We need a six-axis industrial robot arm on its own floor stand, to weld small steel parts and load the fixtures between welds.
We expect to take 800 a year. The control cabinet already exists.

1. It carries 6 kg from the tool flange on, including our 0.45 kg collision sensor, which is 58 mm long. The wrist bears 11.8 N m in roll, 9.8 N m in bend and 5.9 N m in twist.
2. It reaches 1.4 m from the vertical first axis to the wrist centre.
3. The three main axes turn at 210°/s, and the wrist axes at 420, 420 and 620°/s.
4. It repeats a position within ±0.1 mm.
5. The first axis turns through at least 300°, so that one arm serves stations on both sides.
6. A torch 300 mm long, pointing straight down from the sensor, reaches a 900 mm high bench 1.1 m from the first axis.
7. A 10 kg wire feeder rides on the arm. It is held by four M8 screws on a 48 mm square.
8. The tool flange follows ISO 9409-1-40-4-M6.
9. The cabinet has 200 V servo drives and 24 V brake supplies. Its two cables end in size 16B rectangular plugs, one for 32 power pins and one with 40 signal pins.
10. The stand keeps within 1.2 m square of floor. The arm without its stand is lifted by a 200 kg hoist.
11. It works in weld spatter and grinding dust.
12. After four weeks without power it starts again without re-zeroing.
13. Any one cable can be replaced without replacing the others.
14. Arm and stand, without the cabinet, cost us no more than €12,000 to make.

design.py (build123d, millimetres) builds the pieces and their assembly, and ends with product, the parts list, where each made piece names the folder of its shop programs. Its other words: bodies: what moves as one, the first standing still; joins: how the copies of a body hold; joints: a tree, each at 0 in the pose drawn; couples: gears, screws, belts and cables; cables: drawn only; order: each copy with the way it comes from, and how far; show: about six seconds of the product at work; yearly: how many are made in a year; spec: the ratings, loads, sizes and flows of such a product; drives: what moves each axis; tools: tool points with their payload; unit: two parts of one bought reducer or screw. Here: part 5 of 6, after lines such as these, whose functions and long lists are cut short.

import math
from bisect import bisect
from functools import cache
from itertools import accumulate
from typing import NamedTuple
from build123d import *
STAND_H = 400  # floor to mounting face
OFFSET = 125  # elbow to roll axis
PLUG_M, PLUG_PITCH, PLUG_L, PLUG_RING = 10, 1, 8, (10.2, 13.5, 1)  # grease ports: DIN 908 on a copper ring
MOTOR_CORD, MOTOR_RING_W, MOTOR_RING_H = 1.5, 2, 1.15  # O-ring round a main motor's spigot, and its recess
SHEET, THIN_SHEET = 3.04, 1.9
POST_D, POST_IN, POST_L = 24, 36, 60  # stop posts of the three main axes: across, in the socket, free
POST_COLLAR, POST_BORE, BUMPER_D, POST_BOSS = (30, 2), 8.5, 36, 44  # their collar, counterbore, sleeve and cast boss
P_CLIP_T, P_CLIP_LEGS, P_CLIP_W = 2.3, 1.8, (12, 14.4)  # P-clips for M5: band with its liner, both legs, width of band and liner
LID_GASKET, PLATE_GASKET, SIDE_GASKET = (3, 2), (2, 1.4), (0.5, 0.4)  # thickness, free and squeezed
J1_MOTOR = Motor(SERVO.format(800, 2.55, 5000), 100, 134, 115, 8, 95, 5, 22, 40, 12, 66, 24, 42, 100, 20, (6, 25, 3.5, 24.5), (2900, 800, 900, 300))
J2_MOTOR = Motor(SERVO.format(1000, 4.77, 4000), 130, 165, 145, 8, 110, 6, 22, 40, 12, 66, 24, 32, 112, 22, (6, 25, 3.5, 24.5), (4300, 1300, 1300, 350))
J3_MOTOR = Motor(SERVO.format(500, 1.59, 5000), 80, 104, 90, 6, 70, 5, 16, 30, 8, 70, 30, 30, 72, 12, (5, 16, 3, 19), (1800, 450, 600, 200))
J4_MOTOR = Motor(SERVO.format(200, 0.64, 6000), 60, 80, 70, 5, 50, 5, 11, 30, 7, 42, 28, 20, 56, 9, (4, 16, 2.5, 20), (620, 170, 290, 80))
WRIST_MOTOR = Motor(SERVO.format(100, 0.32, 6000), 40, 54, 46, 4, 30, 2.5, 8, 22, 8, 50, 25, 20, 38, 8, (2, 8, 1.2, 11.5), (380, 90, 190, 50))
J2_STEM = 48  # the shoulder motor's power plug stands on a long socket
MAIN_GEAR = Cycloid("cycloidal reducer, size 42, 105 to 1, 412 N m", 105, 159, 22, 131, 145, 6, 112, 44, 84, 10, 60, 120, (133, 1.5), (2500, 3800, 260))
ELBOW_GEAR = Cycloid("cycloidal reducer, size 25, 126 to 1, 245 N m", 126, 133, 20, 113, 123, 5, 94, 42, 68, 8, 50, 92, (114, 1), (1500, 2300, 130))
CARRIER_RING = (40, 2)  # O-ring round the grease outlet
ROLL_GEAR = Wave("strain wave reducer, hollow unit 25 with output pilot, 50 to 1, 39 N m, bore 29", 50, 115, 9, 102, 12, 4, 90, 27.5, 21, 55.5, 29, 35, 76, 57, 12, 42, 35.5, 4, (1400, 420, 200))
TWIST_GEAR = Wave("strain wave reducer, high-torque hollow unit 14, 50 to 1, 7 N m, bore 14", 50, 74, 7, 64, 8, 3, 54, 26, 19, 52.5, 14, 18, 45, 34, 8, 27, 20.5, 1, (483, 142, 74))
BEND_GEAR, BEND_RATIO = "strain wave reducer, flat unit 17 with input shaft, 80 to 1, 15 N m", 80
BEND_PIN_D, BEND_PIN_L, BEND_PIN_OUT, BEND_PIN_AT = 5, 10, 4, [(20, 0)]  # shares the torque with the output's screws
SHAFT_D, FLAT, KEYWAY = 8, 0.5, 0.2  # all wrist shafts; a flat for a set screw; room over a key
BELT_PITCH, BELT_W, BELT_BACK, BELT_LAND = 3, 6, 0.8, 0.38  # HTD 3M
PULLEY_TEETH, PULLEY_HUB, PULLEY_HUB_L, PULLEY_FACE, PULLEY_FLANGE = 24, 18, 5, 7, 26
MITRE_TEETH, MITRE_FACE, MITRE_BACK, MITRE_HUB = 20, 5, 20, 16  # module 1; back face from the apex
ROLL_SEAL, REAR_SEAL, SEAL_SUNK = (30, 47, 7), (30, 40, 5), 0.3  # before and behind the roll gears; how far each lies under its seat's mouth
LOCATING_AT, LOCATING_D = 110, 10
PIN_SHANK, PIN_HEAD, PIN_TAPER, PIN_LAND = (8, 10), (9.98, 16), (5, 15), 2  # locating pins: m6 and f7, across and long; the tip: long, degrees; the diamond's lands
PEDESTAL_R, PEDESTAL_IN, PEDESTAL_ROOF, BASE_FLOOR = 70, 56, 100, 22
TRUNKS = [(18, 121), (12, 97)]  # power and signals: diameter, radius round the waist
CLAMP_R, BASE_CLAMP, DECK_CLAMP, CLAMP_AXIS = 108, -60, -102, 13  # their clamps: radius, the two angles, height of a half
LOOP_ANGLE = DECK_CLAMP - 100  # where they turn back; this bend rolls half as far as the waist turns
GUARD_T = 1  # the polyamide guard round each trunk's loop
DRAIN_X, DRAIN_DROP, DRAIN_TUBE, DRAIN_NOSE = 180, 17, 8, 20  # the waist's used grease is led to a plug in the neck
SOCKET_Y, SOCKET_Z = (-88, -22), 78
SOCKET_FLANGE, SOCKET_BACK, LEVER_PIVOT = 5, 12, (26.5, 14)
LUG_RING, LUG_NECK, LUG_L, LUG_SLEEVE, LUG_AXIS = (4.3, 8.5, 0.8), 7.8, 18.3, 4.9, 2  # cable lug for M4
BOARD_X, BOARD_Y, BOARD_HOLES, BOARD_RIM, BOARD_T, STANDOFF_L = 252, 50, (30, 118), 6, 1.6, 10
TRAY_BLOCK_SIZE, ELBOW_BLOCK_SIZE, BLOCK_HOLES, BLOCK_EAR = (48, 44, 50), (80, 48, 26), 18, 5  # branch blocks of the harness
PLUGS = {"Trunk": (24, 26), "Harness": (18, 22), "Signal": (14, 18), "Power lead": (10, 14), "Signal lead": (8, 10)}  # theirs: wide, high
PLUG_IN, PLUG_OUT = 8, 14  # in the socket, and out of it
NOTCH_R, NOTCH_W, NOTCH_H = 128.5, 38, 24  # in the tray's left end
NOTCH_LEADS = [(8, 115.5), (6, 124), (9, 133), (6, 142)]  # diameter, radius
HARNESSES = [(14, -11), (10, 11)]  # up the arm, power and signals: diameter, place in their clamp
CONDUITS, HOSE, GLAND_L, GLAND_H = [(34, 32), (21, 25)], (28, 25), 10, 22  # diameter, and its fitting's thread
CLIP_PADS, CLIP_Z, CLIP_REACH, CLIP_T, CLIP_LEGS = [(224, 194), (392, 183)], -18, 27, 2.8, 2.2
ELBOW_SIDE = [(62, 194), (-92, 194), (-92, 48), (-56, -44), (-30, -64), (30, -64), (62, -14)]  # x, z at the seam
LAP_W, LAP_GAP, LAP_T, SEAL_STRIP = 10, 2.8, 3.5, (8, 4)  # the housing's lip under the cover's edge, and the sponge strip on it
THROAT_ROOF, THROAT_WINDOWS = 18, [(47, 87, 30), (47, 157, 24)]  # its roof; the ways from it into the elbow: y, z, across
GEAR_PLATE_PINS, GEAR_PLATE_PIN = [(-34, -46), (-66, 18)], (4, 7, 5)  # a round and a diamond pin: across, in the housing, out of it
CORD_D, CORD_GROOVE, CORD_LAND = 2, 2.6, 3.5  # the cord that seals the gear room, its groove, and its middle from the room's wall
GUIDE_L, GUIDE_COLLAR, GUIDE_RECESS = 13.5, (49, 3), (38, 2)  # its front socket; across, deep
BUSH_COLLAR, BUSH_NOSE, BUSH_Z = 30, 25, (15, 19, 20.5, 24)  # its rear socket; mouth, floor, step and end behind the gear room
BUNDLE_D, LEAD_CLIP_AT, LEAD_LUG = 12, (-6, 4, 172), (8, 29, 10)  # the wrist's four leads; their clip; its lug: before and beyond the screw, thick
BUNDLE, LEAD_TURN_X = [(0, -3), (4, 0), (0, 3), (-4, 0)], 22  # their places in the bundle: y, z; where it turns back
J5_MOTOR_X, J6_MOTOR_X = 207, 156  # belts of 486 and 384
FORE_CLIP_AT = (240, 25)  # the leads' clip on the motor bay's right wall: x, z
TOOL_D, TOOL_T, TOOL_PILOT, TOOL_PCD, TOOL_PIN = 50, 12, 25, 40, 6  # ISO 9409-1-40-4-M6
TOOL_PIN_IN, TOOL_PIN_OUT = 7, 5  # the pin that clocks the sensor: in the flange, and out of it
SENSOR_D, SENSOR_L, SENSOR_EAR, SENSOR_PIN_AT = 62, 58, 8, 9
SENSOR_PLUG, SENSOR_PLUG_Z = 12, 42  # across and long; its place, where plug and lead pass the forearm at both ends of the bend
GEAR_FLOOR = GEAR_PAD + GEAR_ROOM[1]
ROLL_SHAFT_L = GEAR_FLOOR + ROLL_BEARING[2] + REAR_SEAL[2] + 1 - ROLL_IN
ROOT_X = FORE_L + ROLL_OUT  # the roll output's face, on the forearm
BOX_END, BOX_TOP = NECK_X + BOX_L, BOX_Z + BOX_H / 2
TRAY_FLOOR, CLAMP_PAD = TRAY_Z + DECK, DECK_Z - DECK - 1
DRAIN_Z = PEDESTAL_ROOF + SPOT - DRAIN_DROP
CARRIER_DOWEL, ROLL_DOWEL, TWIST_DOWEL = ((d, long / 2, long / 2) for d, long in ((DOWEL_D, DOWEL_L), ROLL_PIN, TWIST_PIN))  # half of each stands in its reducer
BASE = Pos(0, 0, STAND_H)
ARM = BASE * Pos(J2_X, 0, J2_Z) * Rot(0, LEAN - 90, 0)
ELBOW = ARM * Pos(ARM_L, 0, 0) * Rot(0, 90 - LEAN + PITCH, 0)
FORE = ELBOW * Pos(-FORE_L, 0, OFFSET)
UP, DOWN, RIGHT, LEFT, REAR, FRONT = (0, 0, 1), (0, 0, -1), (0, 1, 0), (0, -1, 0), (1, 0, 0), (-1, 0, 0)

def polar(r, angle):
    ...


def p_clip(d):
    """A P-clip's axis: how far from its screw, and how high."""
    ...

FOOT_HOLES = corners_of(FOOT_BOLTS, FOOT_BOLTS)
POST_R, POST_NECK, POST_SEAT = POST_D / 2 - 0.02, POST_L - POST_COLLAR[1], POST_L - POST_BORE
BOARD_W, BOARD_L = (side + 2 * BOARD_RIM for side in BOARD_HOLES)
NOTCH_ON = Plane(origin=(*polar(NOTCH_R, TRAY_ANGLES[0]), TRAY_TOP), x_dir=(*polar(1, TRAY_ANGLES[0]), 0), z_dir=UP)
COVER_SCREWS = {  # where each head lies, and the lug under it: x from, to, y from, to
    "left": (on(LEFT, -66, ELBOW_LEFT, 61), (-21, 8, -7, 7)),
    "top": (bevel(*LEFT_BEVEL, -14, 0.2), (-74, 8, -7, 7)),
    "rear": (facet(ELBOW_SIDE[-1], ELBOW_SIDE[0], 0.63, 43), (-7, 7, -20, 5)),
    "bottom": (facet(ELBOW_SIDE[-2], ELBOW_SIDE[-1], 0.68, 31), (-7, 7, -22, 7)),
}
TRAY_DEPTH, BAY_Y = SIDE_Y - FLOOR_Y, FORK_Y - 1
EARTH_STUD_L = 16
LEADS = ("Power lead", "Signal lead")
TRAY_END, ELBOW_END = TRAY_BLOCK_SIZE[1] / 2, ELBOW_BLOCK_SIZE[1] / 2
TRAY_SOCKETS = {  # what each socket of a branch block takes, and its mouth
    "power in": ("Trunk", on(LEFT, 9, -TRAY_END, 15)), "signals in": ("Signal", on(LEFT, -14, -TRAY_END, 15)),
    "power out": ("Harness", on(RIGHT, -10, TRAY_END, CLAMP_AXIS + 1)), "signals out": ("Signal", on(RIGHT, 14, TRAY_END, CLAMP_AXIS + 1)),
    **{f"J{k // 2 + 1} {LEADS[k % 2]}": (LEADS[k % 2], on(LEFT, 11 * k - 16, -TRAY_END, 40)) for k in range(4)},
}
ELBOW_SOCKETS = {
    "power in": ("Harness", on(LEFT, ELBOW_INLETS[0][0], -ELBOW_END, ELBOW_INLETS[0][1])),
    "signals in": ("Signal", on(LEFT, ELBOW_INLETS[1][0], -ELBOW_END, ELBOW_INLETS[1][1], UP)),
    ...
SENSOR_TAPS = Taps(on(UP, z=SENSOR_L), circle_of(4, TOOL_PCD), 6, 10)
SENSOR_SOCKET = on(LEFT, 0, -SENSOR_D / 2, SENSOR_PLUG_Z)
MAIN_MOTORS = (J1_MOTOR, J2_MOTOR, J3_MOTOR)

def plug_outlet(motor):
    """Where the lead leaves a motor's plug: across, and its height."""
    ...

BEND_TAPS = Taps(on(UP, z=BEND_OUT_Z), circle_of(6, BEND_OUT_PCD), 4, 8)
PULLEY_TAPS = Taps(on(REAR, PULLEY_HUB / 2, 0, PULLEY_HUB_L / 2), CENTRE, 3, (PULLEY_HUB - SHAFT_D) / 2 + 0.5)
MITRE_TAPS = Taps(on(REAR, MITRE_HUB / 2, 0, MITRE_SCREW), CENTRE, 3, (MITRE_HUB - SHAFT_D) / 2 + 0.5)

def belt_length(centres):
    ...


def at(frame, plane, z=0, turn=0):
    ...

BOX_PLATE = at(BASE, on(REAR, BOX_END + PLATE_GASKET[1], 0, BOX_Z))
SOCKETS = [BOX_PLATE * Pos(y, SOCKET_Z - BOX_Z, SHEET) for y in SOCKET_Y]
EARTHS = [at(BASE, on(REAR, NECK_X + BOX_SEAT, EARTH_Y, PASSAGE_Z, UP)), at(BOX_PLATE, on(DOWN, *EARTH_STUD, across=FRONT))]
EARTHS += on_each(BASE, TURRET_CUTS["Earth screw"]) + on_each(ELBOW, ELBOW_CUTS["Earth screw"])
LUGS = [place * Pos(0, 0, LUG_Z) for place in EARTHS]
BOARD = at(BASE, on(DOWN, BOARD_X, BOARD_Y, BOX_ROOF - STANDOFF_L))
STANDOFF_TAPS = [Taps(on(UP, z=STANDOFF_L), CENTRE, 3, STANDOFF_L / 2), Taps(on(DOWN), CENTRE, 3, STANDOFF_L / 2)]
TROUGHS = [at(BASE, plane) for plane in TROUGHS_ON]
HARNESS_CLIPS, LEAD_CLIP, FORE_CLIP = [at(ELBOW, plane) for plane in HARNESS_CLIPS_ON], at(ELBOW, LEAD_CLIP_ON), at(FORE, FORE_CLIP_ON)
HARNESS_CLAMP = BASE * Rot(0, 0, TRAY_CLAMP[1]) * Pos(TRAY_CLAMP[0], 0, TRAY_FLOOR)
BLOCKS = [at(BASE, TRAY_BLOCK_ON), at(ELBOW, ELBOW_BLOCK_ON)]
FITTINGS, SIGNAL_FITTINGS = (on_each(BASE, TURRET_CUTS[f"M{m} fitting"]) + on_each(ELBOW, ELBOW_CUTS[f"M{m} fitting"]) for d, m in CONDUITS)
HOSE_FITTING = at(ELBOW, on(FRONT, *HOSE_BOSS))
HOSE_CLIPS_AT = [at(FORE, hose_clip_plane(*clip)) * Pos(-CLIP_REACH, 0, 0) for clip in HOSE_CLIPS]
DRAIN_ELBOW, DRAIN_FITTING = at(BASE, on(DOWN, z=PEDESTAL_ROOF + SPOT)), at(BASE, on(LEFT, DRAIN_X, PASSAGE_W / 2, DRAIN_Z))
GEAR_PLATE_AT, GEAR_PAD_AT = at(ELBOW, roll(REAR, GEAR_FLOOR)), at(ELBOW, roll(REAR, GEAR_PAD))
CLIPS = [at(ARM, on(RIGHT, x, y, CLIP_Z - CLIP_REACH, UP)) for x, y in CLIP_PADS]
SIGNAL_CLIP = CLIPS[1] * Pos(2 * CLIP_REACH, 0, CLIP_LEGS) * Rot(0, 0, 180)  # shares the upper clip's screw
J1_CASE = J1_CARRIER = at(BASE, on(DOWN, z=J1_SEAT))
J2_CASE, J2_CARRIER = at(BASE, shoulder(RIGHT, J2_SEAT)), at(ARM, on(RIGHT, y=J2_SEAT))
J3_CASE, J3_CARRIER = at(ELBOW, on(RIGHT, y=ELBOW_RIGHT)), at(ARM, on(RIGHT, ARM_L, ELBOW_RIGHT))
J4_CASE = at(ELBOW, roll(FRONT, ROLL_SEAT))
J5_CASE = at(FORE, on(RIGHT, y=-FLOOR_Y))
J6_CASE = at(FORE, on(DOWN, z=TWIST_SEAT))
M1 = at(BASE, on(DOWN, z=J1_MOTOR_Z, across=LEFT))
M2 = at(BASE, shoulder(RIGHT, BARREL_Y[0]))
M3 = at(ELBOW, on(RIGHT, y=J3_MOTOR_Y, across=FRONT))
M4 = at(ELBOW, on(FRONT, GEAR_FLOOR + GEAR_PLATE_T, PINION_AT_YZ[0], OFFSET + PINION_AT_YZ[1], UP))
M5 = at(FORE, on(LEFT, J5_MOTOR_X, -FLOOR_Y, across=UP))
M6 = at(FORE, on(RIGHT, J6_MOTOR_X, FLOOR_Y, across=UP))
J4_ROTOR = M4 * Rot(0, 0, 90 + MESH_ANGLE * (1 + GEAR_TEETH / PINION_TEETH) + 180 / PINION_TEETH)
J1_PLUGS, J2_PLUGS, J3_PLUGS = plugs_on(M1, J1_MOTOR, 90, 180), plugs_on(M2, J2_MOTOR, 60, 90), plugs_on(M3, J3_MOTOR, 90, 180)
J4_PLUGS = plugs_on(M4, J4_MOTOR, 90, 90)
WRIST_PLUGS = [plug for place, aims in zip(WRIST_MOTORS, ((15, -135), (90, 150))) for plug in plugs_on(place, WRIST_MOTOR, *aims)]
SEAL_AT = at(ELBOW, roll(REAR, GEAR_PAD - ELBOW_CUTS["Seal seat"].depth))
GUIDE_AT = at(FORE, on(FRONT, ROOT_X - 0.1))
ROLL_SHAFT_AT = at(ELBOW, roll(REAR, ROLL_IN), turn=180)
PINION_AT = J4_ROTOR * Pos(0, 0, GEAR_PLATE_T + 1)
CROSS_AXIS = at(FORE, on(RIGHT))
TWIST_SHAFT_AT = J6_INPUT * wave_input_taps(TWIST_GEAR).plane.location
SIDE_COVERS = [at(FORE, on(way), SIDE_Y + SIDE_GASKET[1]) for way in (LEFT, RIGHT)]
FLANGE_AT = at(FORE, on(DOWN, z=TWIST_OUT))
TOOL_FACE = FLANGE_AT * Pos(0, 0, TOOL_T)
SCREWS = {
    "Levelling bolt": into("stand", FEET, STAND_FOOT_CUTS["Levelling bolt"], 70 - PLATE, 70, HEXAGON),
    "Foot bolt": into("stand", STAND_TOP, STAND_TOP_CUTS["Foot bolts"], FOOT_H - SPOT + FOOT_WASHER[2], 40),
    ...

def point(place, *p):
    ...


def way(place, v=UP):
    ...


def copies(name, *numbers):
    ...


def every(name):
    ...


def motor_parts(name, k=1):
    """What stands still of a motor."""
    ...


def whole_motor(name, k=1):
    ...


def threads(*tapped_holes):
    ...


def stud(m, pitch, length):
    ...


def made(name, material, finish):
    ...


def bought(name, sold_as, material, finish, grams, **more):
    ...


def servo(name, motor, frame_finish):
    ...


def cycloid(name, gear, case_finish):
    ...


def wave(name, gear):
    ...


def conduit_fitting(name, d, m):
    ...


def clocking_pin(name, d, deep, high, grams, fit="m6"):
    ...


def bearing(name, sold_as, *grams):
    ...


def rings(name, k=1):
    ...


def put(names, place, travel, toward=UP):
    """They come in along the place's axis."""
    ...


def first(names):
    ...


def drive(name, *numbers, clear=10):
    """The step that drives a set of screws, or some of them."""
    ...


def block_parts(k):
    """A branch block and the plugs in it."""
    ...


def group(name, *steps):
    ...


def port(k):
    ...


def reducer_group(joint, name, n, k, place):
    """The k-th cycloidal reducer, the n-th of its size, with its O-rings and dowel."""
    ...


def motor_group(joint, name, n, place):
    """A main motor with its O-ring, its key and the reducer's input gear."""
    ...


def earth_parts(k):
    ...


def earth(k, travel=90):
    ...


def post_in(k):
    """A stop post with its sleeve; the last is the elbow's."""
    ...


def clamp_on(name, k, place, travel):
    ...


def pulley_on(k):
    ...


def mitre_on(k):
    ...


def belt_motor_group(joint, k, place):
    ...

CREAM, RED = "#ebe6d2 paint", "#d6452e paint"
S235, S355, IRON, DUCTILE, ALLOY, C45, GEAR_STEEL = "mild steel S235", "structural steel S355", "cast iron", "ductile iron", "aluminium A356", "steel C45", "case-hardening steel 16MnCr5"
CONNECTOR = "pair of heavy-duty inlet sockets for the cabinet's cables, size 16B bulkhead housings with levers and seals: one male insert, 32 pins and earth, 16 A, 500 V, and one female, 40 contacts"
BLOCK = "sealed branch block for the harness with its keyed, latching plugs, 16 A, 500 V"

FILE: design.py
SENSOR = "tool shock sensor for flange ISO 9409-1-40-4-M6, 24 V break contact, with plug"
LOCATOR = "hardened locating pin, {} head {:g} f7 x {:g} with tapered tip, shank {:g} {} x {:g}"
P_CLIP = "P-clip {} mm, band 12 wide, rubber-lined steel, M5"
COVER_SEALS = [f"{side} cover seal" for side in ("Bottom", "Rear", "Left", "Top")]
PIECES = {
    **made("Stand foot", S235, RED), **made("Stand leg", S235, RED), **made("Stand rail", S235, RED), **made("Stand top", S235, RED),
    **made("Base", IRON, CREAM), **made("Connector box", ALLOY, CREAM), **made("Connector plate", S235, CREAM),
    **made("Battery board", "FR4", "green plastic"), **made("Cable trough", "HDPE", "black plastic"),
    **made("Stop post", S355, "blackened steel"), **made("Elbow stop post", S355, "blackened steel"),
    **made("Plate gasket", "foam", "white rubber"), **made("Lid gasket", "foam", "white rubber"), **made("Side gasket", "rubber NBR", "black rubber"),
    **made("Turret", DUCTILE, CREAM), **made("Tray lid", S235, CREAM), **made("Lower arm", DUCTILE, CREAM),
    **made("Elbow housing", ALLOY, CREAM), **made("Elbow cover", ALLOY, CREAM),
    **made("Gear plate", "aluminium 6061-T6", "aluminium"), **made("Cable tube", "stainless steel 304", "stainless steel"),
    **made("Tube guide", "acetal (POM)", "white plastic"), **made("Tube bush", "acetal (POM)", "white plastic"),
    **made("Roll pinion", GEAR_STEEL, "steel"), **made("Roll gear", GEAR_STEEL, "steel"), **made("Roll shaft", C45, "steel"),
    **made("Forearm", ALLOY, CREAM), **made("Fork plate", S235, CREAM), **made("Motor plate", S235, "zinc steel"), **made("Side cover", ALLOY, CREAM),
    **made("Wrist body", ALLOY, CREAM), **made("Trunnion", C45, "steel"), **made("Cross shaft", C45, "steel"),
    **made("Twist shaft", C45, "steel"), **made("Tool flange", C45, "blackened steel"),
    **servo("J1", J1_MOTOR, "aluminium"), **servo("J2", J2_MOTOR, "black paint"), **servo("J3", J3_MOTOR, "black paint"), **servo("J4", J4_MOTOR, "black paint"),
    **servo("Wrist", WRIST_MOTOR, "black paint"),
    **bought("J2 motor long plug", J2_MOTOR.name, "PA6", "black plastic", 60),
    **cycloid("Main", MAIN_GEAR, "grey steel"), **cycloid("Elbow", ELBOW_GEAR, CREAM), **wave("Roll", ROLL_GEAR), **wave("Twist", TWIST_GEAR),
    **bought("Bend reducer housing", BEND_GEAR, "alloy steel", "grey steel", 340),
    **bought("Bend reducer output", BEND_GEAR, "bearing steel", "bright steel", 210, threads=threads(BEND_TAPS)),
    **bought("Bend reducer input", BEND_GEAR, "alloy steel", "bright steel", 80),
    **bearing("Roll", "ball bearing 6806, open, 30 x 42 x 7", 10, 15), **bearing("Wrist", "ball bearing 6810-2RS, 50 x 65 x 7", 21, 31), **bearing("Cross", "BEARING 698", 2, 5),
    **bought("Pulley", f"timing pulley HTD 3M, {PULLEY_TEETH} teeth, {BELT_W} mm belt, bore {SHAFT_D} with keyway", "aluminium 6061", "aluminium", 10, threads=threads(PULLEY_TAPS)),
    **bought("J5 belt", f"timing belt HTD 3M, {BELT_W} wide, endless, {belt_length(J5_MOTOR_X)} long", "rubber", "black rubber", 7),
    **bought("J6 belt", f"timing belt HTD 3M, {BELT_W} wide, endless, {belt_length(J6_MOTOR_X)} long", "rubber", "black rubber", 5),
    **bought("Mitre gear", f"mitre gear, module 1, {MITRE_TEETH} teeth, hardened and ground, bore {SHAFT_D} with keyway", "alloy steel", "bright steel", 16, threads=threads(MITRE_TAPS)),
    **bought("Spacer", "spacer ring 8 x 11 x 1, steel, ground", "steel", "steel", 0.4),  # picked from 0.8 to 1.2, to set the mitre gears' backlash
    **bought("Main motor key", "parallel key DIN6885 A 6 x 6 x 25, steel C45", C45, "bright steel", 6.7),
    **bought("Elbow motor key", "parallel key DIN6885 A 5 x 5 x 16, steel C45", C45, "bright steel", 2.9),
    **bought("Roll motor key", "parallel key DIN6885 A 4 x 4 x 16, steel C45", C45, "bright steel", 1.9),
    **bought("Wrist key", "parallel key DIN6885 A 2 x 2 x 8, steel C45", C45, "bright steel", 0.24),
    **bought("Shaft seal", "rotary shaft seal {} x {} x {}, type A, nbr".format(*ROLL_SEAL), "rubber NBR", "black rubber", 15.8),
    **bought("Rear shaft seal", "rotary shaft seal {} x {} x {}, type A, nbr".format(*REAR_SEAL), "rubber NBR", "black rubber", 6),
    **bought("Gear room seal", f"O-ring 100 x {CORD_D}, NBR, laid in a shaped groove", "rubber NBR", "black rubber", 1.2),
    **{key: entry for name, grams in zip(COVER_SEALS, (1.7, 0.6, 0.6, 1.4)) for key, entry in bought(name, "self-adhesive EPDM sponge strip {} x {}, cut to length".format(*SEAL_STRIP), "foam", "black rubber", grams).items()},
    **bought("Grease elbow", f"push-in swivel elbow, taper thread M10x1, for {DRAIN_TUBE} mm tube", "brass", "nickel", 24, threads=stud(PLUG_M, PLUG_PITCH, PLUG_L)),
    **bought("Grease fitting", f"push-in fitting, taper thread M10x1, for {DRAIN_TUBE} mm tube", "brass", "nickel", 18, threads=stud(PLUG_M, PLUG_PITCH, PLUG_L)),
    **bought("Grease plug", "screw plug DIN908 M10x1, steel, hexagon socket 5", S235, "zinc steel", 7.3, threads=stud(PLUG_M, PLUG_PITCH, PLUG_L)),
    **bought("Deck plug", "taper screw plug DIN906 M10x1, steel, hexagon socket 5", S235, "zinc steel", 3.9, threads=stud(PLUG_M, PLUG_PITCH, PLUG_L)),
    **bought("Locating pin", LOCATOR.format("round", LOCATING_D, PIN_HEAD[1], PIN_SHANK[0], "m6", PIN_SHANK[1]), "alloy steel", "ground steel", 13),
    **bought("Diamond pin", LOCATOR.format("diamond", LOCATING_D, PIN_HEAD[1], PIN_SHANK[0], "m6", PIN_SHANK[1]), "alloy steel", "ground steel", 10),
    **bought("Plug ring", "flat sealing ring DIN 7603 10 x 13.5 x 1, copper, for M10", "copper", "copper", 0.5),
    **bought("Bumper", f"polyurethane buffer sleeve {BUMPER_D} x {POST_D} x {POST_NECK}, 90 Shore A", "polyurethane", "black plastic", 40),
    **bought("Standoff", "hexagon standoff M3 x 10, female-female, 5.5 across flats, brass", "brass", "brass", 1.76, threads=threads(*STANDOFF_TAPS)),
    **bought("Socket housing", CONNECTOR, "aluminium", "grey paint", 110),
    **bought("Socket insert", CONNECTOR, "PC", "dark grey plastic", 90),
    **bought("Signal insert", CONNECTOR, "PC", "dark grey plastic", 90),
    **bought("Socket lever", CONNECTOR, "stainless steel", "stainless steel", 20),
    **bought("Branch block", BLOCK, "PA6", "black plastic", 130), **bought("Elbow branch block", BLOCK, "PA6", "black plastic", 130),
    **{key: entry for kind, (wide, high) in PLUGS.items() for key, entry in bought(f"{kind} plug", BLOCK, "PA6", "grey plastic", round(wide * high / 30)).items()},
    **conduit_fitting("Conduit fitting", *CONDUITS[0]), **conduit_fitting("Signal conduit fitting", *CONDUITS[1]), **conduit_fitting("Hose fitting", *HOSE),
    **bought("Trunk clamp", f"half of a twin cable clamp for {TRUNKS[0][0]} and {TRUNKS[1][0]} mm, for one screw M5", "PA6", "black plastic", 8),
    **bought("Harness clamp", f"half of a twin cable clamp for {HARNESSES[0][0]} and {HARNESSES[1][0]} mm, for one screw M5", "PA6", "black plastic", 8),
    **bought("Lead grommet", "slit cable grommet for four leads, 38 x 24", "rubber", "black rubber", 10),
    **bought("Conduit clip", "conduit clip 34 mm with long legs, rubber-lined steel, M6", "steel", "black rubber", 24),
    **bought("Signal conduit clip", "conduit clip 21 mm with long legs, rubber-lined steel, M6", "steel", "black rubber", 17),
    **bought("Hose clip", f"conduit clip {HOSE[0]} mm with long legs, rubber-lined steel, M6", "steel", "black rubber", 20),
    **bought("Elbow lead clip", f"conduit clip {BUNDLE_D} mm with long legs, rubber-lined steel, M6", "steel", "black rubber", 12),
    **bought("Forearm lead clip", P_CLIP.format(BUNDLE_D), "steel", "black rubber", 7.2),
    **bought("Power harness clip", P_CLIP.format(HARNESSES[0][0]), "steel", "black rubber", 7.8),
    **bought("Signal harness clip", P_CLIP.format(HARNESSES[1][0]), "steel", "black rubber", 6.5),
    **bought("Shock sensor", SENSOR, "aluminium", "black paint", 450, threads=threads(SENSOR_TAPS)), **bought("Sensor plug", SENSOR, "PA6", "black plastic", 6),
    **bought("Toothed washer", "serrated lock washer M4, DIN 6798 A, 4.3 x 8", "spring steel", "zinc steel", 0.15),
    **bought("Lock washer", "spring lock washer M4, DIN 127 B, 4.1 x 7.6 x 0.9", "spring steel", "zinc steel", 0.19),
    **bought("Earth lug", "insulated cable lug with a ring for M4, for 2.5 mm2 wire", "copper, tinned", "tin", 0.83),
    **{f"J{k} motor O-ring": {"bought": f"ORING {motor.spigot}x{MOTOR_CORD}"} for k, motor in enumerate((*MAIN_MOTORS, J4_MOTOR), 1)},
    "Main case O-ring": {"bought": "ORING {}x{}".format(*MAIN_GEAR.ring)},
    "Elbow case O-ring": {"bought": "ORING {}x{}".format(*ELBOW_GEAR.ring)},
    "Carrier O-ring": {"bought": "ORING {}x{}".format(*CARRIER_RING)},
    **clocking_pin("Carrier dowel", *CARRIER_DOWEL, 4.9),
    "Gear plate pin": {"bought": f"ISO2338 {GEAR_PLATE_PIN[0]}x{sum(GEAR_PLATE_PIN[1:])}"},
    **clocking_pin("Gear plate diamond pin", *GEAR_PLATE_PIN, 0.95),
    **clocking_pin("Roll pin", *ROLL_DOWEL, 0.75),
    **clocking_pin("Twist pin", *TWIST_DOWEL, 0.34),
    "Bend pin": {"bought": f"ISO2338 {BEND_PIN_D}x{BEND_PIN_L}"},
    **clocking_pin("Tool pin", TOOL_PIN, TOOL_PIN_IN, TOOL_PIN_OUT, 2.2, "p6"),  # tight in the flange's H7 hole
    "Levelling nut": {"bought": "ISO4032 M16"},
    "Socket nut": {"bought": "ISO10511 M4"},
    "Earth nut": {"bought": "ISO10511 M4"},
    "Earth washer": {"bought": "ISO7089 M4"},
    "Earth stud": {"bought": f"STUD M4x{EARTH_STUD_L}"},
    "Foot washer": {"bought": "ISO7089 M16"},
    **{name: {"bought": "{} M{}x{}".format(*entry.size), "finish": "blackened steel"} for name, entry in SCREWS.items()},
}

GEAR_PINS = ["Gear plate pin-1", "Gear plate diamond pin-1"]
BODIES = {
    "stand": ["Stand top-1", "Base-1"],
    "turret": [
        "Turret-1", "Tray lid-1", "Lid gasket-1", *copies("Stop post", 1, 2, 3), *copies("Bumper", 1, 2, 3), *copies("Trunk clamp", 3, 4), *copies("Harness clamp", 1, 2),
        "Cable trough-2", *copies("Deck plug", 1, 2),
        "Lead grommet-1", *earth_parts(3), *block_parts(0), "Conduit fitting-1", "Signal conduit fitting-1", *motor_parts("J1"), *motor_parts("J2"),
        *copies("Main reducer case", 1, 2), *copies("Main case O-ring", 1, 2), "J1 motor O-ring-1", "J2 motor O-ring-1", *copies("Plug ring", 1, 3), *copies("Grease plug", 1, 3),
    ],
    "J1 rotor": ["J1 motor rotor-1", "Main motor key-1", "Main reducer input gear-1"],
    "J2 rotor": ["J2 motor rotor-1", "Main motor key-2", "Main reducer input gear-2"],
    "lower arm": [
        "Lower arm-1", "Main reducer carrier-2", "Elbow reducer carrier-1", *copies("Carrier O-ring", 2, 3), *copies("Carrier dowel", 2, 3),
        *copies("Plug ring", 4, 6), *copies("Grease plug", 4, 6), *copies("Conduit clip", 1, 2), "Signal conduit clip-1",
    ],
    "elbow": [
        "Elbow housing-1", "Elbow cover-1", *(f"{name}-1" for name in COVER_SEALS), "Elbow reducer case-1", "Elbow case O-ring-1", "J3 motor O-ring-1", "J4 motor O-ring-1",
        *copies("Plug ring", 5, 7, 8), *copies("Grease plug", 5, 7, 8), *block_parts(1), "Elbow stop post-1", "Bumper-4",
        "Power harness clip-1", "Signal harness clip-1", "Elbow lead clip-1", "Rear shaft seal-1",
        "Conduit fitting-2", "Hose fitting-1", "Signal conduit fitting-2", *earth_parts(4), "Tube bush-1", "Shaft seal-1", "Gear room seal-1",
        *motor_parts("J3"), *motor_parts("J4"), "Gear plate-1", *GEAR_PINS, "Roll bearing outer ring-1", "Cable tube-1", "Roll reducer housing-1",
    ],
    "J3 rotor": ["J3 motor rotor-1", "Elbow motor key-1", "Elbow reducer input gear-1"],
    "J4 rotor": ["J4 motor rotor-1", "Roll motor key-1", "Roll pinion-1"],
    "J4 input": ["Roll shaft-1", "Roll gear-1", "Roll reducer input-1", "Roll bearing inner ring-1"],
    "forearm": [
        "Forearm-1", "Roll reducer output-1", "Roll pin-1", "Tube guide-1", "Fork plate-1", *copies("Motor plate", 1, 2), *copies("Side cover", 1, 2), *copies("Side gasket", 1, 2),
        "Forearm lead clip-1", *copies("Hose clip", 1, 2), *motor_parts("Wrist", 1), *motor_parts("Wrist", 2), "J5 belt-1", "J6 belt-1", "Bend reducer housing-1", "Wrist bearing outer ring-1",
    ],
    "J5 rotor": ["Wrist motor rotor-1", "Pulley-1", "Wrist key-1", "Pulley set screw-1"],
    "J5 input": ["Bend reducer input-1", "Pulley-2", "Wrist key-2", "Pulley set screw-2"],
    "J6 rotor": ["Wrist motor rotor-2", "Pulley-3", "Wrist key-3", "Pulley set screw-3"],
    "wrist": ["Wrist body-1", "Bend reducer output-1", "Bend pin-1", "Trunnion-1", "Wrist bearing inner ring-1", *copies("Cross bearing outer ring", 1, 2), "Twist reducer housing-1"],
    "cross shaft": [
        "Cross shaft-1", "Pulley-4", "Pulley set screw-4", "Mitre gear-1", "Mitre set screw-1", *copies("Wrist key", 4, 5), *copies("Spacer", 1, 2), *copies("Cross bearing inner ring", 1, 2),
    ],
    "J6 input": ["Twist shaft-1", "Twist reducer input-1", "Mitre gear-2", "Wrist key-6", "Mitre set screw-2"],
    "flange": ["Tool flange-1", "Twist reducer output-1", "Twist pin-1", "Tool pin-1", "Shock sensor-1", "Sensor plug-1"],
}

WORLD = Location()
ORDER = [
    first(copies("Stand foot", 1, 2, 3, 4)),
    put(copies("Stand leg", 1, 2, 3, 4), WORLD, 50),
    put(copies("Stand rail", 1, 2, 3, 4), WORLD, STAND_H),
    put(copies("Stand rail", 5, 6, 7, 8), WORLD, 100),
    put("Stand top-1", WORLD, 50),
    put(["Locating pin-1", "Diamond pin-1"], WORLD, 30),
    put(copies("Levelling nut", 1, 2, 3, 4), WORLD, 30),
    drive("Levelling bolt"),
    group(
        "base", first("Base-1"), put("Cable trough-1", WORLD, 160), drive("Base trough screw", clear=150),
        *clamp_on("Trunk clamp", 1, WORLD, 160), drive("Base clamp screw", clear=130),
    ),
    reducer_group("J1", "Main", 1, 1, J1_CASE),
    group(
        "waist", first("Turret-1"), put(copies("Deck plug", 1, 2), WORLD, 120), put("Cable trough-2", TROUGHS[1], 70), drive("Turret trough screw", clear=100),
        put("@J1 reducer", J1_CASE, 80), drive("J1 case screw"), *post_in(1), drive("Turret post screw"),
        *clamp_on("Trunk clamp", 2, J1_CASE, 100), drive("Turret clamp screw", clear=70), put("@base", J1_CASE, 130), drive("J1 carrier screw", clear=110),
        put("Grease elbow-1", DRAIN_ELBOW, 130), {"put": ["Grease fitting-1"], "path": [[0, -2 * PLUG_L, 0], [60, 0, 0]]}, *port(2),
    ),
    put("@waist", WORLD, 50),
    *[{"put": [f"{name}-{k}"], "path": [[0, 0, 50], [x, y, 0]]} for k, (x, y) in enumerate(FOOT_HOLES, 1) for name in ("Foot washer", "Foot bolt")],
    put("Connector box-1", BOX_PLATE, 50),
    drive("Box screw", clear=90),
    group("battery", first("Battery board-1"), put(copies("Standoff", 1, 2, 3, 4), BOARD, 20, DOWN), drive("Board screw")),
    put("@battery", BOX_PLATE, 100),
    drive("Standoff screw"),
    *earth(1),
    drive("Base earth screw", clear=90),
    group(
        "sockets", first("Connector plate-1"), put("Earth stud-1", BOX_PLATE, 20),
        *[put([f"Socket housing-{k}", f"{insert} insert-1", *copies("Socket lever", 2 * k - 1, 2 * k)], BOX_PLATE, 40) for k, insert in ((1, "Socket"), (2, "Signal"))],
        drive("Socket screw", clear=40), put(copies("Socket nut", *range(1, 9)), EARTHS[1], 20), *earth(2), put("Earth nut-1", EARTHS[1], 20),
    ),
    put("Plate gasket-1", BOX_PLATE, 30),
    put("@sockets", BOX_PLATE, 30),
    drive("Connector plate screw"),
    *port(1),
    motor_group("J1", "Main", 1, M1),
    put("@J1 motor", M1, 320, DOWN),
    drive("J1 motor screw"),
    put(block_parts(0), BLOCKS[0], 90),
    drive("Tray block screw", clear=70),
    *earth(3),
    drive("Turret earth screw", clear=80),
    *clamp_on("Harness clamp", 1, BASE, 90),
    drive("Tray clamp screw", clear=50),
    put("Lead grommet-1", BASE, 100),
    put("Lid gasket-1", BASE, 40),
    put("Tray lid-1", BASE, 40),
    drive("Lid screw"),
    put(["Conduit fitting-1", "Signal conduit fitting-1"], FITTINGS[0], 30),
    *post_in(2), *post_in(3),
    drive("Bumper screw"),
    reducer_group("J2", "Main", 2, 2, J2_CASE),
    put("@J2 reducer", J2_CASE, 80),
    drive("J2 case screw", clear=30),
    motor_group("J2", "Main", 2, M2),
    put("@J2 motor", M2, 180, DOWN),
    drive("J2 motor screw"),
    put("Lower arm-1", J2_CARRIER, 60),
    drive("J2 carrier screw", clear=60),
    *port(3), *port(4),
    reducer_group("J3", "Elbow", 1, 3, J3_CASE),
    motor_group("J3", "Elbow", 1, M3),
    group(
        "roll reducer", first(["Roll reducer housing-1", "Roll reducer output-1", "Roll reducer input-1"]), put("Roll pin-1", J4_CASE, 20),
        put("Roll shaft-1", ROLL_SHAFT_AT, 20), drive("Roll shaft screw", clear=ROLL_SHAFT_L),
    ),
    group(
        "gear plate", first("Gear plate-1"), put("Tube bush-1", GEAR_PLATE_AT, 50, DOWN), put("Rear shaft seal-1", GEAR_PLATE_AT, 40, DOWN),
        put(rings("Roll"), GEAR_PLATE_AT, 40, DOWN), put("Gear room seal-1", GEAR_PLATE_AT, 20, DOWN), *port(7), *port(8),
    ),
    group(
        "J4 motor", first(whole_motor("J4")), put("J4 motor O-ring-1", M4, 40), put("Roll motor key-1", J4_ROTOR, 20, REAR),
        put("Roll pinion-1", PINION_AT, 30), drive("Pinion set screw", 1), drive("Pinion set screw", 2),
    ),
    group(
        "elbow", first("Elbow housing-1"), put("@J3 reducer", J3_CASE, 70), drive("J3 case screw"), *port(5), put("@J3 motor", M3, 220, DOWN), drive("J3 motor screw"),
        *post_in(4), drive("Elbow post screw"), put("@roll reducer", J4_CASE, 270), drive("J4 reducer screw"), put("Shaft seal-1", SEAL_AT, 160),
        put("Roll gear-1", ROLL_SHAFT_AT, 160), drive("Gear set screw", 1), drive("Gear set screw", 2), put(GEAR_PINS, GEAR_PLATE_AT, 20),
        put(["Conduit fitting-2", "Signal conduit fitting-2"], FITTINGS[1], 30), put("Hose fitting-1", HOSE_FITTING, 30), *earth(4, 200), drive("Elbow earth screw", clear=190),
        {"put": ["@gear plate"], "path": [way(GEAR_PLATE_AT, (0, 0, 76)), way(ELBOW, (0, -170, 0))]}, drive("Gear plate screw"),
        put(block_parts(1), BLOCKS[1], 200), drive("Elbow block screw", clear=170),
    ),
    put("@elbow", J3_CARRIER, 90, DOWN),
    drive("J3 carrier screw", clear=30),
    *port(6),
    put(copies("Conduit clip", 1, 2), CLIPS[0], 30),
    put("Signal conduit clip-1", SIGNAL_CLIP, 30, FRONT),
    drive("Clip screw"),
    {"put": ["Power harness clip-1", "Signal harness clip-1"], "path": [way(ELBOW, (2, -30, 0)), way(ELBOW, (0, -140, 0))]},
    drive("Harness clip screw", clear=160),
    put("@J4 motor", M4, 140, DOWN),
    drive("J4 motor screw"),
    put("Cable tube-1", J4_CASE, 280),
    group("forearm", first("Forearm-1"), put("Tube guide-1", GUIDE_AT, 30, DOWN)),
    put("@forearm", J4_CASE, 60),
    drive("Root screw", clear=400),
    put("Fork plate-1", J4_CASE, 180),
    drive("Fork plate screw"),
    group("bend reducer", first(["Bend reducer housing-1", "Bend reducer output-1", "Bend reducer input-1"]), put("Bend pin-1", J5_CASE, 20), *pulley_on(2)),
    group("cross shaft", first("Cross shaft-1"), put(rings("Cross", 1), CROSS_AXIS, 30, DOWN)),  # each bearing is pressed on by its inner ring, with the shaft's end backed
    group(
        "trunnion", first("Trunnion-1"), put(rings("Wrist"), CROSS_AXIS, 40, DOWN), put("@cross shaft", CROSS_AXIS, 70, DOWN), put(rings("Cross", 2), CROSS_AXIS, 30),
        put("Spacer-1", CROSS_AXIS, 20, DOWN), *mitre_on(1), put("Spacer-2", CROSS_AXIS, 20), *pulley_on(4),
    ),
    group(
        "twist reducer", first(["Twist reducer housing-1", "Twist reducer output-1", "Twist reducer input-1"]), put("Twist pin-1", J6_CASE, 20),
        put("Twist shaft-1", TWIST_SHAFT_AT, 20), drive("Twist shaft screw"), *mitre_on(2),
    ),
    put("Wrist body-1", J4_CASE, 120),
    put("@bend reducer", J5_CASE, 60, DOWN),
    drive("J5 reducer screw"),
    drive("J5 output screw", clear=80),
    put("@trunnion", CROSS_AXIS, 70),
    drive("Trunnion screw"),
    put("@twist reducer", J6_CASE, 80),
    drive("J6 reducer screw", clear=60),
    put("Tool flange-1", FLANGE_AT, 20),
    drive("Flange screw"),
    put("Tool pin-1", FLANGE_AT, 20),
    put(["Shock sensor-1", "Sensor plug-1"], FLANGE_AT, 20),
    drive("Sensor screw", clear=SENSOR_L),
    {"put": ["Forearm lead clip-1"], "path": [way(FORE, (-30, -10, -20)), way(FORE, (0, -100, 0))]},
    drive("Forearm lead clip screw", clear=100),
    put("Elbow lead clip-1", LEAD_CLIP, 40, DOWN),
    drive("Elbow lead clip screw", clear=20),
    belt_motor_group("J5", 1, M5),
    put("@J5 motor", M5, 130),
    belt_motor_group("J6", 2, M6),
    put("@J6 motor", M6, 130),
    {"put": ["J5 belt-1", "J6 belt-1"], "in_place": "wound"},  # each is looped over its pulleys with the motor slid forward
    drive("Motor plate screw", 1, 2, 3, 4),
    drive("Motor plate screw", 5, 6, 7, 8),
    put("Side gasket-1", SIDE_COVERS[0], 30),
    put("Side cover-1", SIDE_COVERS[0], 30),
    drive("Side cover screw", *range(1, 7)),
    put("Side gasket-2", SIDE_COVERS[1], 30),
    put("Side cover-2", SIDE_COVERS[1], 30),
    drive("Side cover screw", *range(7, 13)),
    *[step for k, place in enumerate(HOSE_CLIPS_AT, 1) for step in (put(f"Hose clip-{k}", place, 30), drive("Hose clip screw", k))],
    {"put": [f"{name}-1" for name in COVER_SEALS], "in_place": "wound"},  # each is unrolled along the lip and pressed down
    put("Elbow cover-1", ELBOW, 200, LEFT),
    *[drive("Elbow cover screw", k) for k in range(1, len(COVER_SCREWS) + 1)],
]


def via(body, frame, *stops):
    """Points on a body; a stop is (x, y, z), or (x, y, z, direction) where the cable is held."""
    return [[body, point(frame, *stop[:3]), way(frame, stop[3]) if len(stop) > 3 else None] for stop in stops]


def plugged(body, plug, motor, stem=0):
    return via(body, plug, (motor.socket, 0, plug_outlet(motor)[1] + stem, FRONT))


def branched(k, socket, heading=UP):
    """The back of a plug in a branch block; UP leaves it and DOWN enters it."""
    return via(("turret", "elbow")[k], at(BLOCKS[k], (TRAY_SOCKETS, ELBOW_SOCKETS)[k][socket][1]), (0, 0, PLUG_OUT, heading))


def cable(d, *runs):
    """Where it isn't held, a cable runs on the circle through its neighbours."""
    stops = [stop for run in runs for stop in run]
    for before, stop, after in zip(stops, stops[1:], stops[2:]):
        back, ahead = Vector(stop[1]) - Vector(before[1]), Vector(after[1]) - Vector(stop[1])
        stop[2] = stop[2] or list(back / back.length ** 2 + ahead / ahead.length ** 2)
    return {"d": d, "finish": "black rubber", "through": [[body, p, [round(v, 4) for v in Vector(heading).normalized()]] for body, p, heading in stops]}


def round_waist(r, stops, turn=0):
    """Stops (angle, z) on a circle; with a turn of 90 or -90 the cable lies level there."""
    return [(*polar(r, angle), z, *[(*polar(1, angle + turn), 0)] * bool(turn)) for angle, z in stops]


SOCKET_X = BOX_END + PLATE_GASKET[1] + SHEET - SOCKET_BACK


def rolling_loop(r, short=0):
    """Round the pedestal and back, for the waist's 340 degrees: from clamp to clamp, or so far short of their middles."""
    low, high, off = BASE_FLOOR + CLAMP_AXIS, CLAMP_PAD - CLAMP_AXIS, math.degrees(short / r)
    bend = round_waist(r, [(LOOP_ANGLE - math.degrees(out / r), (low + high) / 2 + up) for out, up in (polar((high - low) / 2, a) for a in range(-60, 61, 30))])
    lower = round_waist(r, [(BASE_CLAMP + (LOOP_ANGLE - BASE_CLAMP) * k / 4 - off * (k == 0), low) for k in range(5)], -90)
    upper = round_waist(r, [(LOOP_ANGLE + (DECK_CLAMP - LOOP_ANGLE) * k / 3 - off * (k == 3), high) for k in range(4)], 90)
    return via("stand", BASE, *lower, *bend[:2]) + via("turret", BASE, *bend[2:], *upper)

def trunk(d, r, y, socket, lead_in, lead_out):
    """From a socket, with slack to swing the plate open, through its lane of the troughs to the branch block."""
    beyond = round_waist(r, [(DECK_CLAMP + (DECK_CLAMP - LOOP_ANGLE) / 3, CLAMP_PAD - CLAMP_AXIS)], 90)
    return cable(d, via("stand", BASE, (SOCKET_X, y, SOCKET_Z, FRONT), *lead_in), rolling_loop(r), via("turret", BASE, *beyond, *lead_out), branched(0, socket, DOWN))


def trunk_guard(d, r):
    """A woven polyamide sleeve, wrapped round a trunk between its clamps; it takes the rubbing in the lane."""
    return {**cable(d + 2 * GUARD_T, rolling_loop(r, 9)), "finish": "grey plastic"}


def earth_wire(body, lug, frame, *stops):
    """From a lug to the earth contact of the power socket or of a branch block."""
    run = via(body, lug, (LUG_L, 0, LUG_AXIS, REAR)), via(body, frame, *stops)
    return {**cable(3, *run), "finish": "green plastic"}


def harness(k, name, stops, fittings, conduit, throat):
    """From the tray's block, through its clamp and up the lower arm inside a conduit, then through the throat and a clip to the elbow's block."""
    d, across = HARNESSES[k]
    return cable(
        d, branched(0, f"{name} out"), via("turret", HARNESS_CLAMP, (across, 0, CLAMP_AXIS, RIGHT)), via("turret", BASE, *stops),
        via("turret", fittings[0], (0, 0, -GLAND_L, UP)), conduit,
        via("elbow", ELBOW, throat, (ELBOW_SIDE[1][0] + 4, *THROAT_WINDOWS[k][:2], REAR)),
        via("elbow", HARNESS_CLIPS[k], (0, -P_CLIP_W[1] / 2, p_clip(d)[1], RIGHT)), branched(1, f"{name} in", DOWN),
    )


def turret_lead(k, inside, outside, plug):
    """From the branch block, under the lid and through the notch to a motor."""
    d, r = NOTCH_LEADS[k]
    return cable(
        d, branched(0, f"J{k // 2 + 1} {LEADS[k % 2]}"), via("turret", BASE, *inside),
        via("turret", at(BASE, NOTCH_ON), (r - NOTCH_R, 5, -NOTCH_H / 2, LEFT)), via("turret", BASE, *outside), plug,
    )


def elbow_lead(d, socket, stops, *runs):
    return cable(d, branched(1, socket), via("elbow", ELBOW, *stops), *runs)


def wrist_lead(k, behind, ahead):
    """To the bend or the twist motor. It is clipped in the elbow and in the forearm, and twists only in the 530 between the clips, through a
    loop and the cable tube: 340 degrees a metre each way, in robot cable that is rated for 360. Beyond each clip it lies slack to its plug."""
    (y, z), (clip_x, clip_y, clip_z) = BUNDLE[k], LEAD_CLIP_AT
    r = (clip_z - OFFSET) / 2
    loop = [
        (LEAD_TURN_X + (r - z) * u, y + clip_y * (1 + v) / 2, OFFSET + r + (r - z) * v, (r * v, -clip_y * u / 2, -r * u))
        for u, v in (polar(1, a) for a in range(90, -91, -45))
    ]
    guide, (bay_x, bay_z), bay_y = ROOT_X - GUIDE_L - 6, FORE_CLIP_AT, BAY_Y - p_clip(BUNDLE_D)[1]
    held = [(bay_x + end * P_CLIP_W[1] / 2, bay_y + y, bay_z + z, FRONT) for end in (1, -1)]
    loose = ((guide + held[0][0]) / 2, bay_y / 2 + 1.3 * y, bay_z / 2 + 1.3 * z)
    return elbow_lead(
        WRIST_LEADS[k % 2], f"J{k // 2 + 5} {LEADS[k % 2]}", [*behind, (clip_x - 7.5, clip_y + y, clip_z - z, REAR), *loop, (GEAR_FLOOR + BUSH_Z[-1], y, OFFSET + z, FRONT)],
        via("forearm", FORE, (guide, y, z, FRONT), loose, *held, *ahead), plugged("forearm", WRIST_PLUGS[k], WRIST_MOTOR),
    )


def clipped(body, clip, d, heading):
    return via(body, clip, (0, 0, d / 2 + CLIP_T, heading))


def tool_way():
    """The tool's hose hangs in a loop that lets the forearm roll, and is wound round the forearm between two clips; the sensor's lead runs inside it."""
    turns = [(133, -26, 72), (117, -75, 60), (174, -126, -40), (290, -120, -95), (355, -128, -45), (373, -82, 40), (341, 19, 79), (298, 119, 15), (225, 101, -56)]
    return [
        *via("elbow", HOSE_FITTING, (0, 0, 9, UP)), *via("elbow", ELBOW, (-231, -29, 26), (-291, 95, -3), (-309, 170, 60)), *via("forearm", FORE, (324, 139, 41), (282, 46, 75)),
        *clipped("forearm", HOSE_CLIPS_AT[0], HOSE[0], RIGHT), *via("forearm", FORE, *turns), *clipped("forearm", HOSE_CLIPS_AT[1], HOSE[0], RIGHT),
        *via("forearm", HOSE_CLIPS_AT[1], (0, 30, HOSE[0] / 2 + CLIP_T, RIGHT)),
    ]


def coil():
    """The sensor's lead is coiled from the hose's end on; pulled out, it is longer than the wrist's bend and twist take up."""
    (x, y, z), radius, pitch, turns = LEAD_COIL
    return [(x - pitch * k / 6, y + u, z + v) for k in range(6 * turns - 1) for u, v in [polar(radius, 60 * k - 90)]]


WRIST_LEADS, LEAD_COIL = (6, 4), ((160, 76, -120), 17, 20, 6)  # power and encoder; where the coil starts, radius, pitch, turns
# Each conduit has 50 or more between its fitting and its nearest clip beyond what the joint's whole range takes up. Conduits and hose are
# corrugated and may bend to 1.5 diameters; the cables in them keep 3 of their own.
POWER_WAY = [
    *via("turret", FITTINGS[0], (0, 0, 9, UP)), *via("turret", BASE, (-170, 231, 437)), *via("lower arm", ARM, (56, 243, 38)),
    *(stop for clip in CLIPS for stop in clipped("lower arm", clip, CONDUITS[0][0], RIGHT)),
    *via("elbow", ELBOW, (35, 213, -27), (18, 240, 65), (-59, 237, 112), (-127, 189, 107)), *via("elbow", FITTINGS[1], (0, 0, 9, DOWN)),
]
SIGNAL_WAY = [
    *via("turret", SIGNAL_FITTINGS[0], (0, 0, 9, UP)), *via("turret", BASE, (-51, 203, 324), (-30, 209, 342)),
    *via("lower arm", ARM, (115, 243, -162), (178, 336, -79), (218, 320, -13), (280, 238, 44)), *clipped("lower arm", SIGNAL_CLIP, CONDUITS[1][0], LEFT),
    *via("lower arm", ARM, (513, 181, -29)), *via("elbow", ELBOW, (32, 200, 41), (-58, 206, 118), (-122, 180, 145)), *via("elbow", SIGNAL_FITTINGS[1], (0, 0, 9, DOWN)),
]
# Supply and wiring. Drives, contactors, stop buttons and the safety relay are in the cabinet; the arm's cables end at its two sockets.
#   Motors: 200 V three-phase from six servo drives, through socket 1 and the power trunk (1.5 mm2 for J1 to J3, 0.5 mm2 for J4 to J6,
#     earth with each). Rated / peak: J1 4.5 / 13.5 A, J2 5.6 / 16 A, J3 3 / 9 A, J4 1.6 / 5 A, J5 and J6 1 / 3 A. A stop button opens both contactors.
#   Earth: from socket 1 to a screw through box and base and to a stud in the plate, and through the power trunk to a screw beside each
#     branch block; the forearm has it from its motors' frames. The cabinet's breaker and the drives' current limits guard these wires.
#   Brakes: 24 V from the cabinet's brake relays, 2.9 A in all, a pair in each motor's power lead; they close when the stop circuit opens.
#   Encoders: 5 V, 0.9 A in all, and a data pair to each drive, through socket 2 and the signal trunk.
#   Encoder back-up: 3.6 V, 0.2 mA, from the battery board and its 125 mA fuse into the signal trunk at socket 2.
#   Shock sensor: a 24 V, 10 mA break contact in the stop circuit, through the signal trunk, the signal conduit and the tool's hose.
#   The tray's branch block feeds J1, J2 and both conduits; the elbow's feeds J3 to J6 and the tool. Every cable is plugged into them, and is changed alone.
CABLES = [
    trunk(*TRUNKS[0], SOCKET_Y[0], "power in", [(226, -71, 76), (178, -51, 66), (133, -52, 49), (98, -73, 37)], [(94, -89, 199), (154, -53, 200)]),
    trunk(*TRUNKS[1], SOCKET_Y[1], "signals in", [(245, -8, 76), (200, 47, 62), (170, 59, 50), (123, 34, 35), (94, -41, 34)], [(68, -70, 203), (132, -41, 201)]),
    cable(
        4, via("stand", BOARD, (0, BOARD_L / 2 - 18, BOARD_T + 7, UP)), via("stand", BASE, (254, 26, 99), (258, 65, 86), (262, 64, 54), (262, 26, 59), (260, -4, 90)),
        via("stand", SOCKETS[1], (0, 20, -SOCKET_BACK, UP)),
    ),
    earth_wire("stand", LUGS[0], BASE, (238, -115, 103), (244, -119, 104), (260, -122, 84), (246, -116, 66), (234, -102, 84), (250, -97, 106), (SOCKET_X, SOCKET_Y[0] - 8, SOCKET_Z + 30, REAR)),
    earth_wire("stand", LUGS[1], BASE, (273, -96, 138), (259, -91, 122), (SOCKET_X, SOCKET_Y[0] + 4, SOCKET_Z + 30, REAR)),
    earth_wire("turret", LUGS[2], BLOCKS[0], (32, -31, 16), (38, -15, 14), (35, -5, 13), (TRAY_BLOCK_SIZE[0] / 2, 0, 12, FRONT)),
    earth_wire("elbow", LUGS[3], BLOCKS[1], (0, -ELBOW_END, 8, RIGHT)),
    turret_lead(0, [(140, -20, 218), (101, -61, 236)], [(13, -122, 227), (-45, -118, 236), (-53, -85, 254)], plugged("turret", J1_PLUGS[0], J1_MOTOR)),
    turret_lead(1, [(143, -13, 232), (109, -66, 239)], [(35, -113, 247), (8, -86, 282)], plugged("turret", J1_PLUGS[1], J1_MOTOR)),
    turret_lead(2, [(154, -20, 230), (117, -71, 239)], [(28, -124, 245), (-22, -102, 288), (-34, -66, 360)], plugged("turret", J2_PLUGS[0], J2_MOTOR, J2_STEM)),
    turret_lead(3, [(165, -15, 232), (124, -76, 239)], [(50, -122, 253), (23, -103, 303), (-20, -114, 352), (-66, -114, 376)], plugged("turret", J2_PLUGS[1], J2_MOTOR)),
    harness(0, "power", [(8, 166, 200), (-72, 185, 199)], FITTINGS, POWER_WAY, (-131, 64, 89)),
    harness(1, "signals", [(36, 183, 200), (-34, 188, 207)], SIGNAL_FITTINGS, SIGNAL_WAY, (-132, 62, 153)),
    cable(CONDUITS[0][0], POWER_WAY),
    cable(CONDUITS[1][0], SIGNAL_WAY),
    elbow_lead(7, "J3 Power lead", [(8, -5, 75), (-10, -16, 57), (-33, -15, 43)], plugged("elbow", J3_PLUGS[0], J3_MOTOR)),
    elbow_lead(5, "J3 Signal lead", [(26, -4, 78), (10, -30, 60), (-26, -45, 48), (-50, -62, 20)], plugged("elbow", J3_PLUGS[1], J3_MOTOR)),
    elbow_lead(6, "J4 Power lead", [(-1, 4, 141), (-18, -18, 146)], plugged("elbow", J4_PLUGS[0], J4_MOTOR)),
    elbow_lead(4, "J4 Signal lead", [(33, -3, 149)], plugged("elbow", J4_PLUGS[1], J4_MOTOR)),
    wrist_lead(0, [(19, -21, 159), (-1, -44, 159), (-34, -35, 168), (-36, -10, 174)], [(212, 22, 26)]),
    wrist_lead(1, [(27, -11, 154), (10, -49, 155), (-37, -39, 164), (-37, -3, 170)], [(222, 36, 25)]),
    wrist_lead(2, [(22, -10, 146), (0, -46, 152), (-34, -36, 159), (-37, -11, 164)], [(209, 29, 34)]),
    wrist_lead(3, [(7, -10, 152), (-4, -35, 154), (-31, -26, 169), (-32, -15, 171)], [(212, 12, 31), (200, -12, 34), (173, -24, 28)]),
    elbow_lead(
        4, "Tool Signal lead", [(36, -4, 86), (14, -40, 70), (-40, -62, 42)], via("elbow", HOSE_FITTING, (0, 0, -GLAND_L - 50, UP)), tool_way(),
        via("forearm", FORE, (187, -21, -84), (162, 1, -104), (161, 70, -137), *coil()), via("flange", TOOL_FACE, (44, -64, 51), (-3, -118, 36)),
        via("flange", at(TOOL_FACE, SENSOR_SOCKET), (0, 0, SENSOR_PLUG, DOWN)),
    ),
    cable(HOSE[0], tool_way()),
    {  # the tube that leads the waist's used grease to the plug in the neck
        **cable(DRAIN_TUBE, via("stand", DRAIN_ELBOW, (DRAIN_NOSE, 0, DRAIN_DROP, REAR)), via("stand", BASE, (PEDESTAL_R + 40, 0, DRAIN_Z, REAR)), via("stand", DRAIN_FITTING, (0, 0, DRAIN_NOSE, DOWN))),
        "finish": "white plastic",
    },
    *(trunk_guard(d, r) for d, r in TRUNKS),
]

product = {
    "name": "Six-axis industrial robot arm, 6 kg, on its stand",
    "yearly": 800,
    "pieces": PIECES,
    "bodies": {body: names + [copy for name, entry in SCREWS.items() if entry.body == body for copy in every(name)] for body, names in BODIES.items()},
    "joins": [
        *[[f"Stand leg-{k}", other, "weld"] for k in range(1, 5) for other in (f"Stand foot-{k}", "Stand top-1")],
        *[[f"Stand rail-{k}", f"Stand leg-{(k - end) % 4 + 1}", "weld"] for k in range(1, 9) for end in (0, 1)],
        *[[f"Stand rail-{k}", "Stand top-1", "weld"] for k in range(5, 9)],
        ["Earth stud-1", "Connector plate-1", "press"],
        # These pins sit tight in the reducers; the links slide over them, and their blind holes keep them in.
        ["Carrier dowel-1", "Main reducer carrier-1", "press"],
        ["Carrier dowel-2", "Main reducer carrier-2", "press"],
        ["Carrier dowel-3", "Elbow reducer carrier-1", "press"],
        *[[f"{name} pin-1", f"{name} reducer output-1", "press"] for name in ("Roll", "Bend", "Twist")],
        *[[pin, "Stand top-1", "press"] for pin in ("Locating pin-1", "Diamond pin-1")],
        *[[f"{name}-1", "Elbow housing-1", "glue"] for name in COVER_SEALS],
        ["Shaft seal-1", "Elbow housing-1", "press"],
        ["Rear shaft seal-1", "Gear plate-1", "press"],
        *[[pin, "Elbow housing-1", "press"] for pin in GEAR_PINS],
        ["Tool pin-1", "Tool flange-1", "press"],
        ["Roll bearing outer ring-1", "Gear plate-1", "press"],
        ["Wrist bearing inner ring-1", "Trunnion-1", "press"],
        *[[ring, "Cross shaft-1", "press"] for ring in copies("Cross bearing inner ring", 1, 2)],
    ],
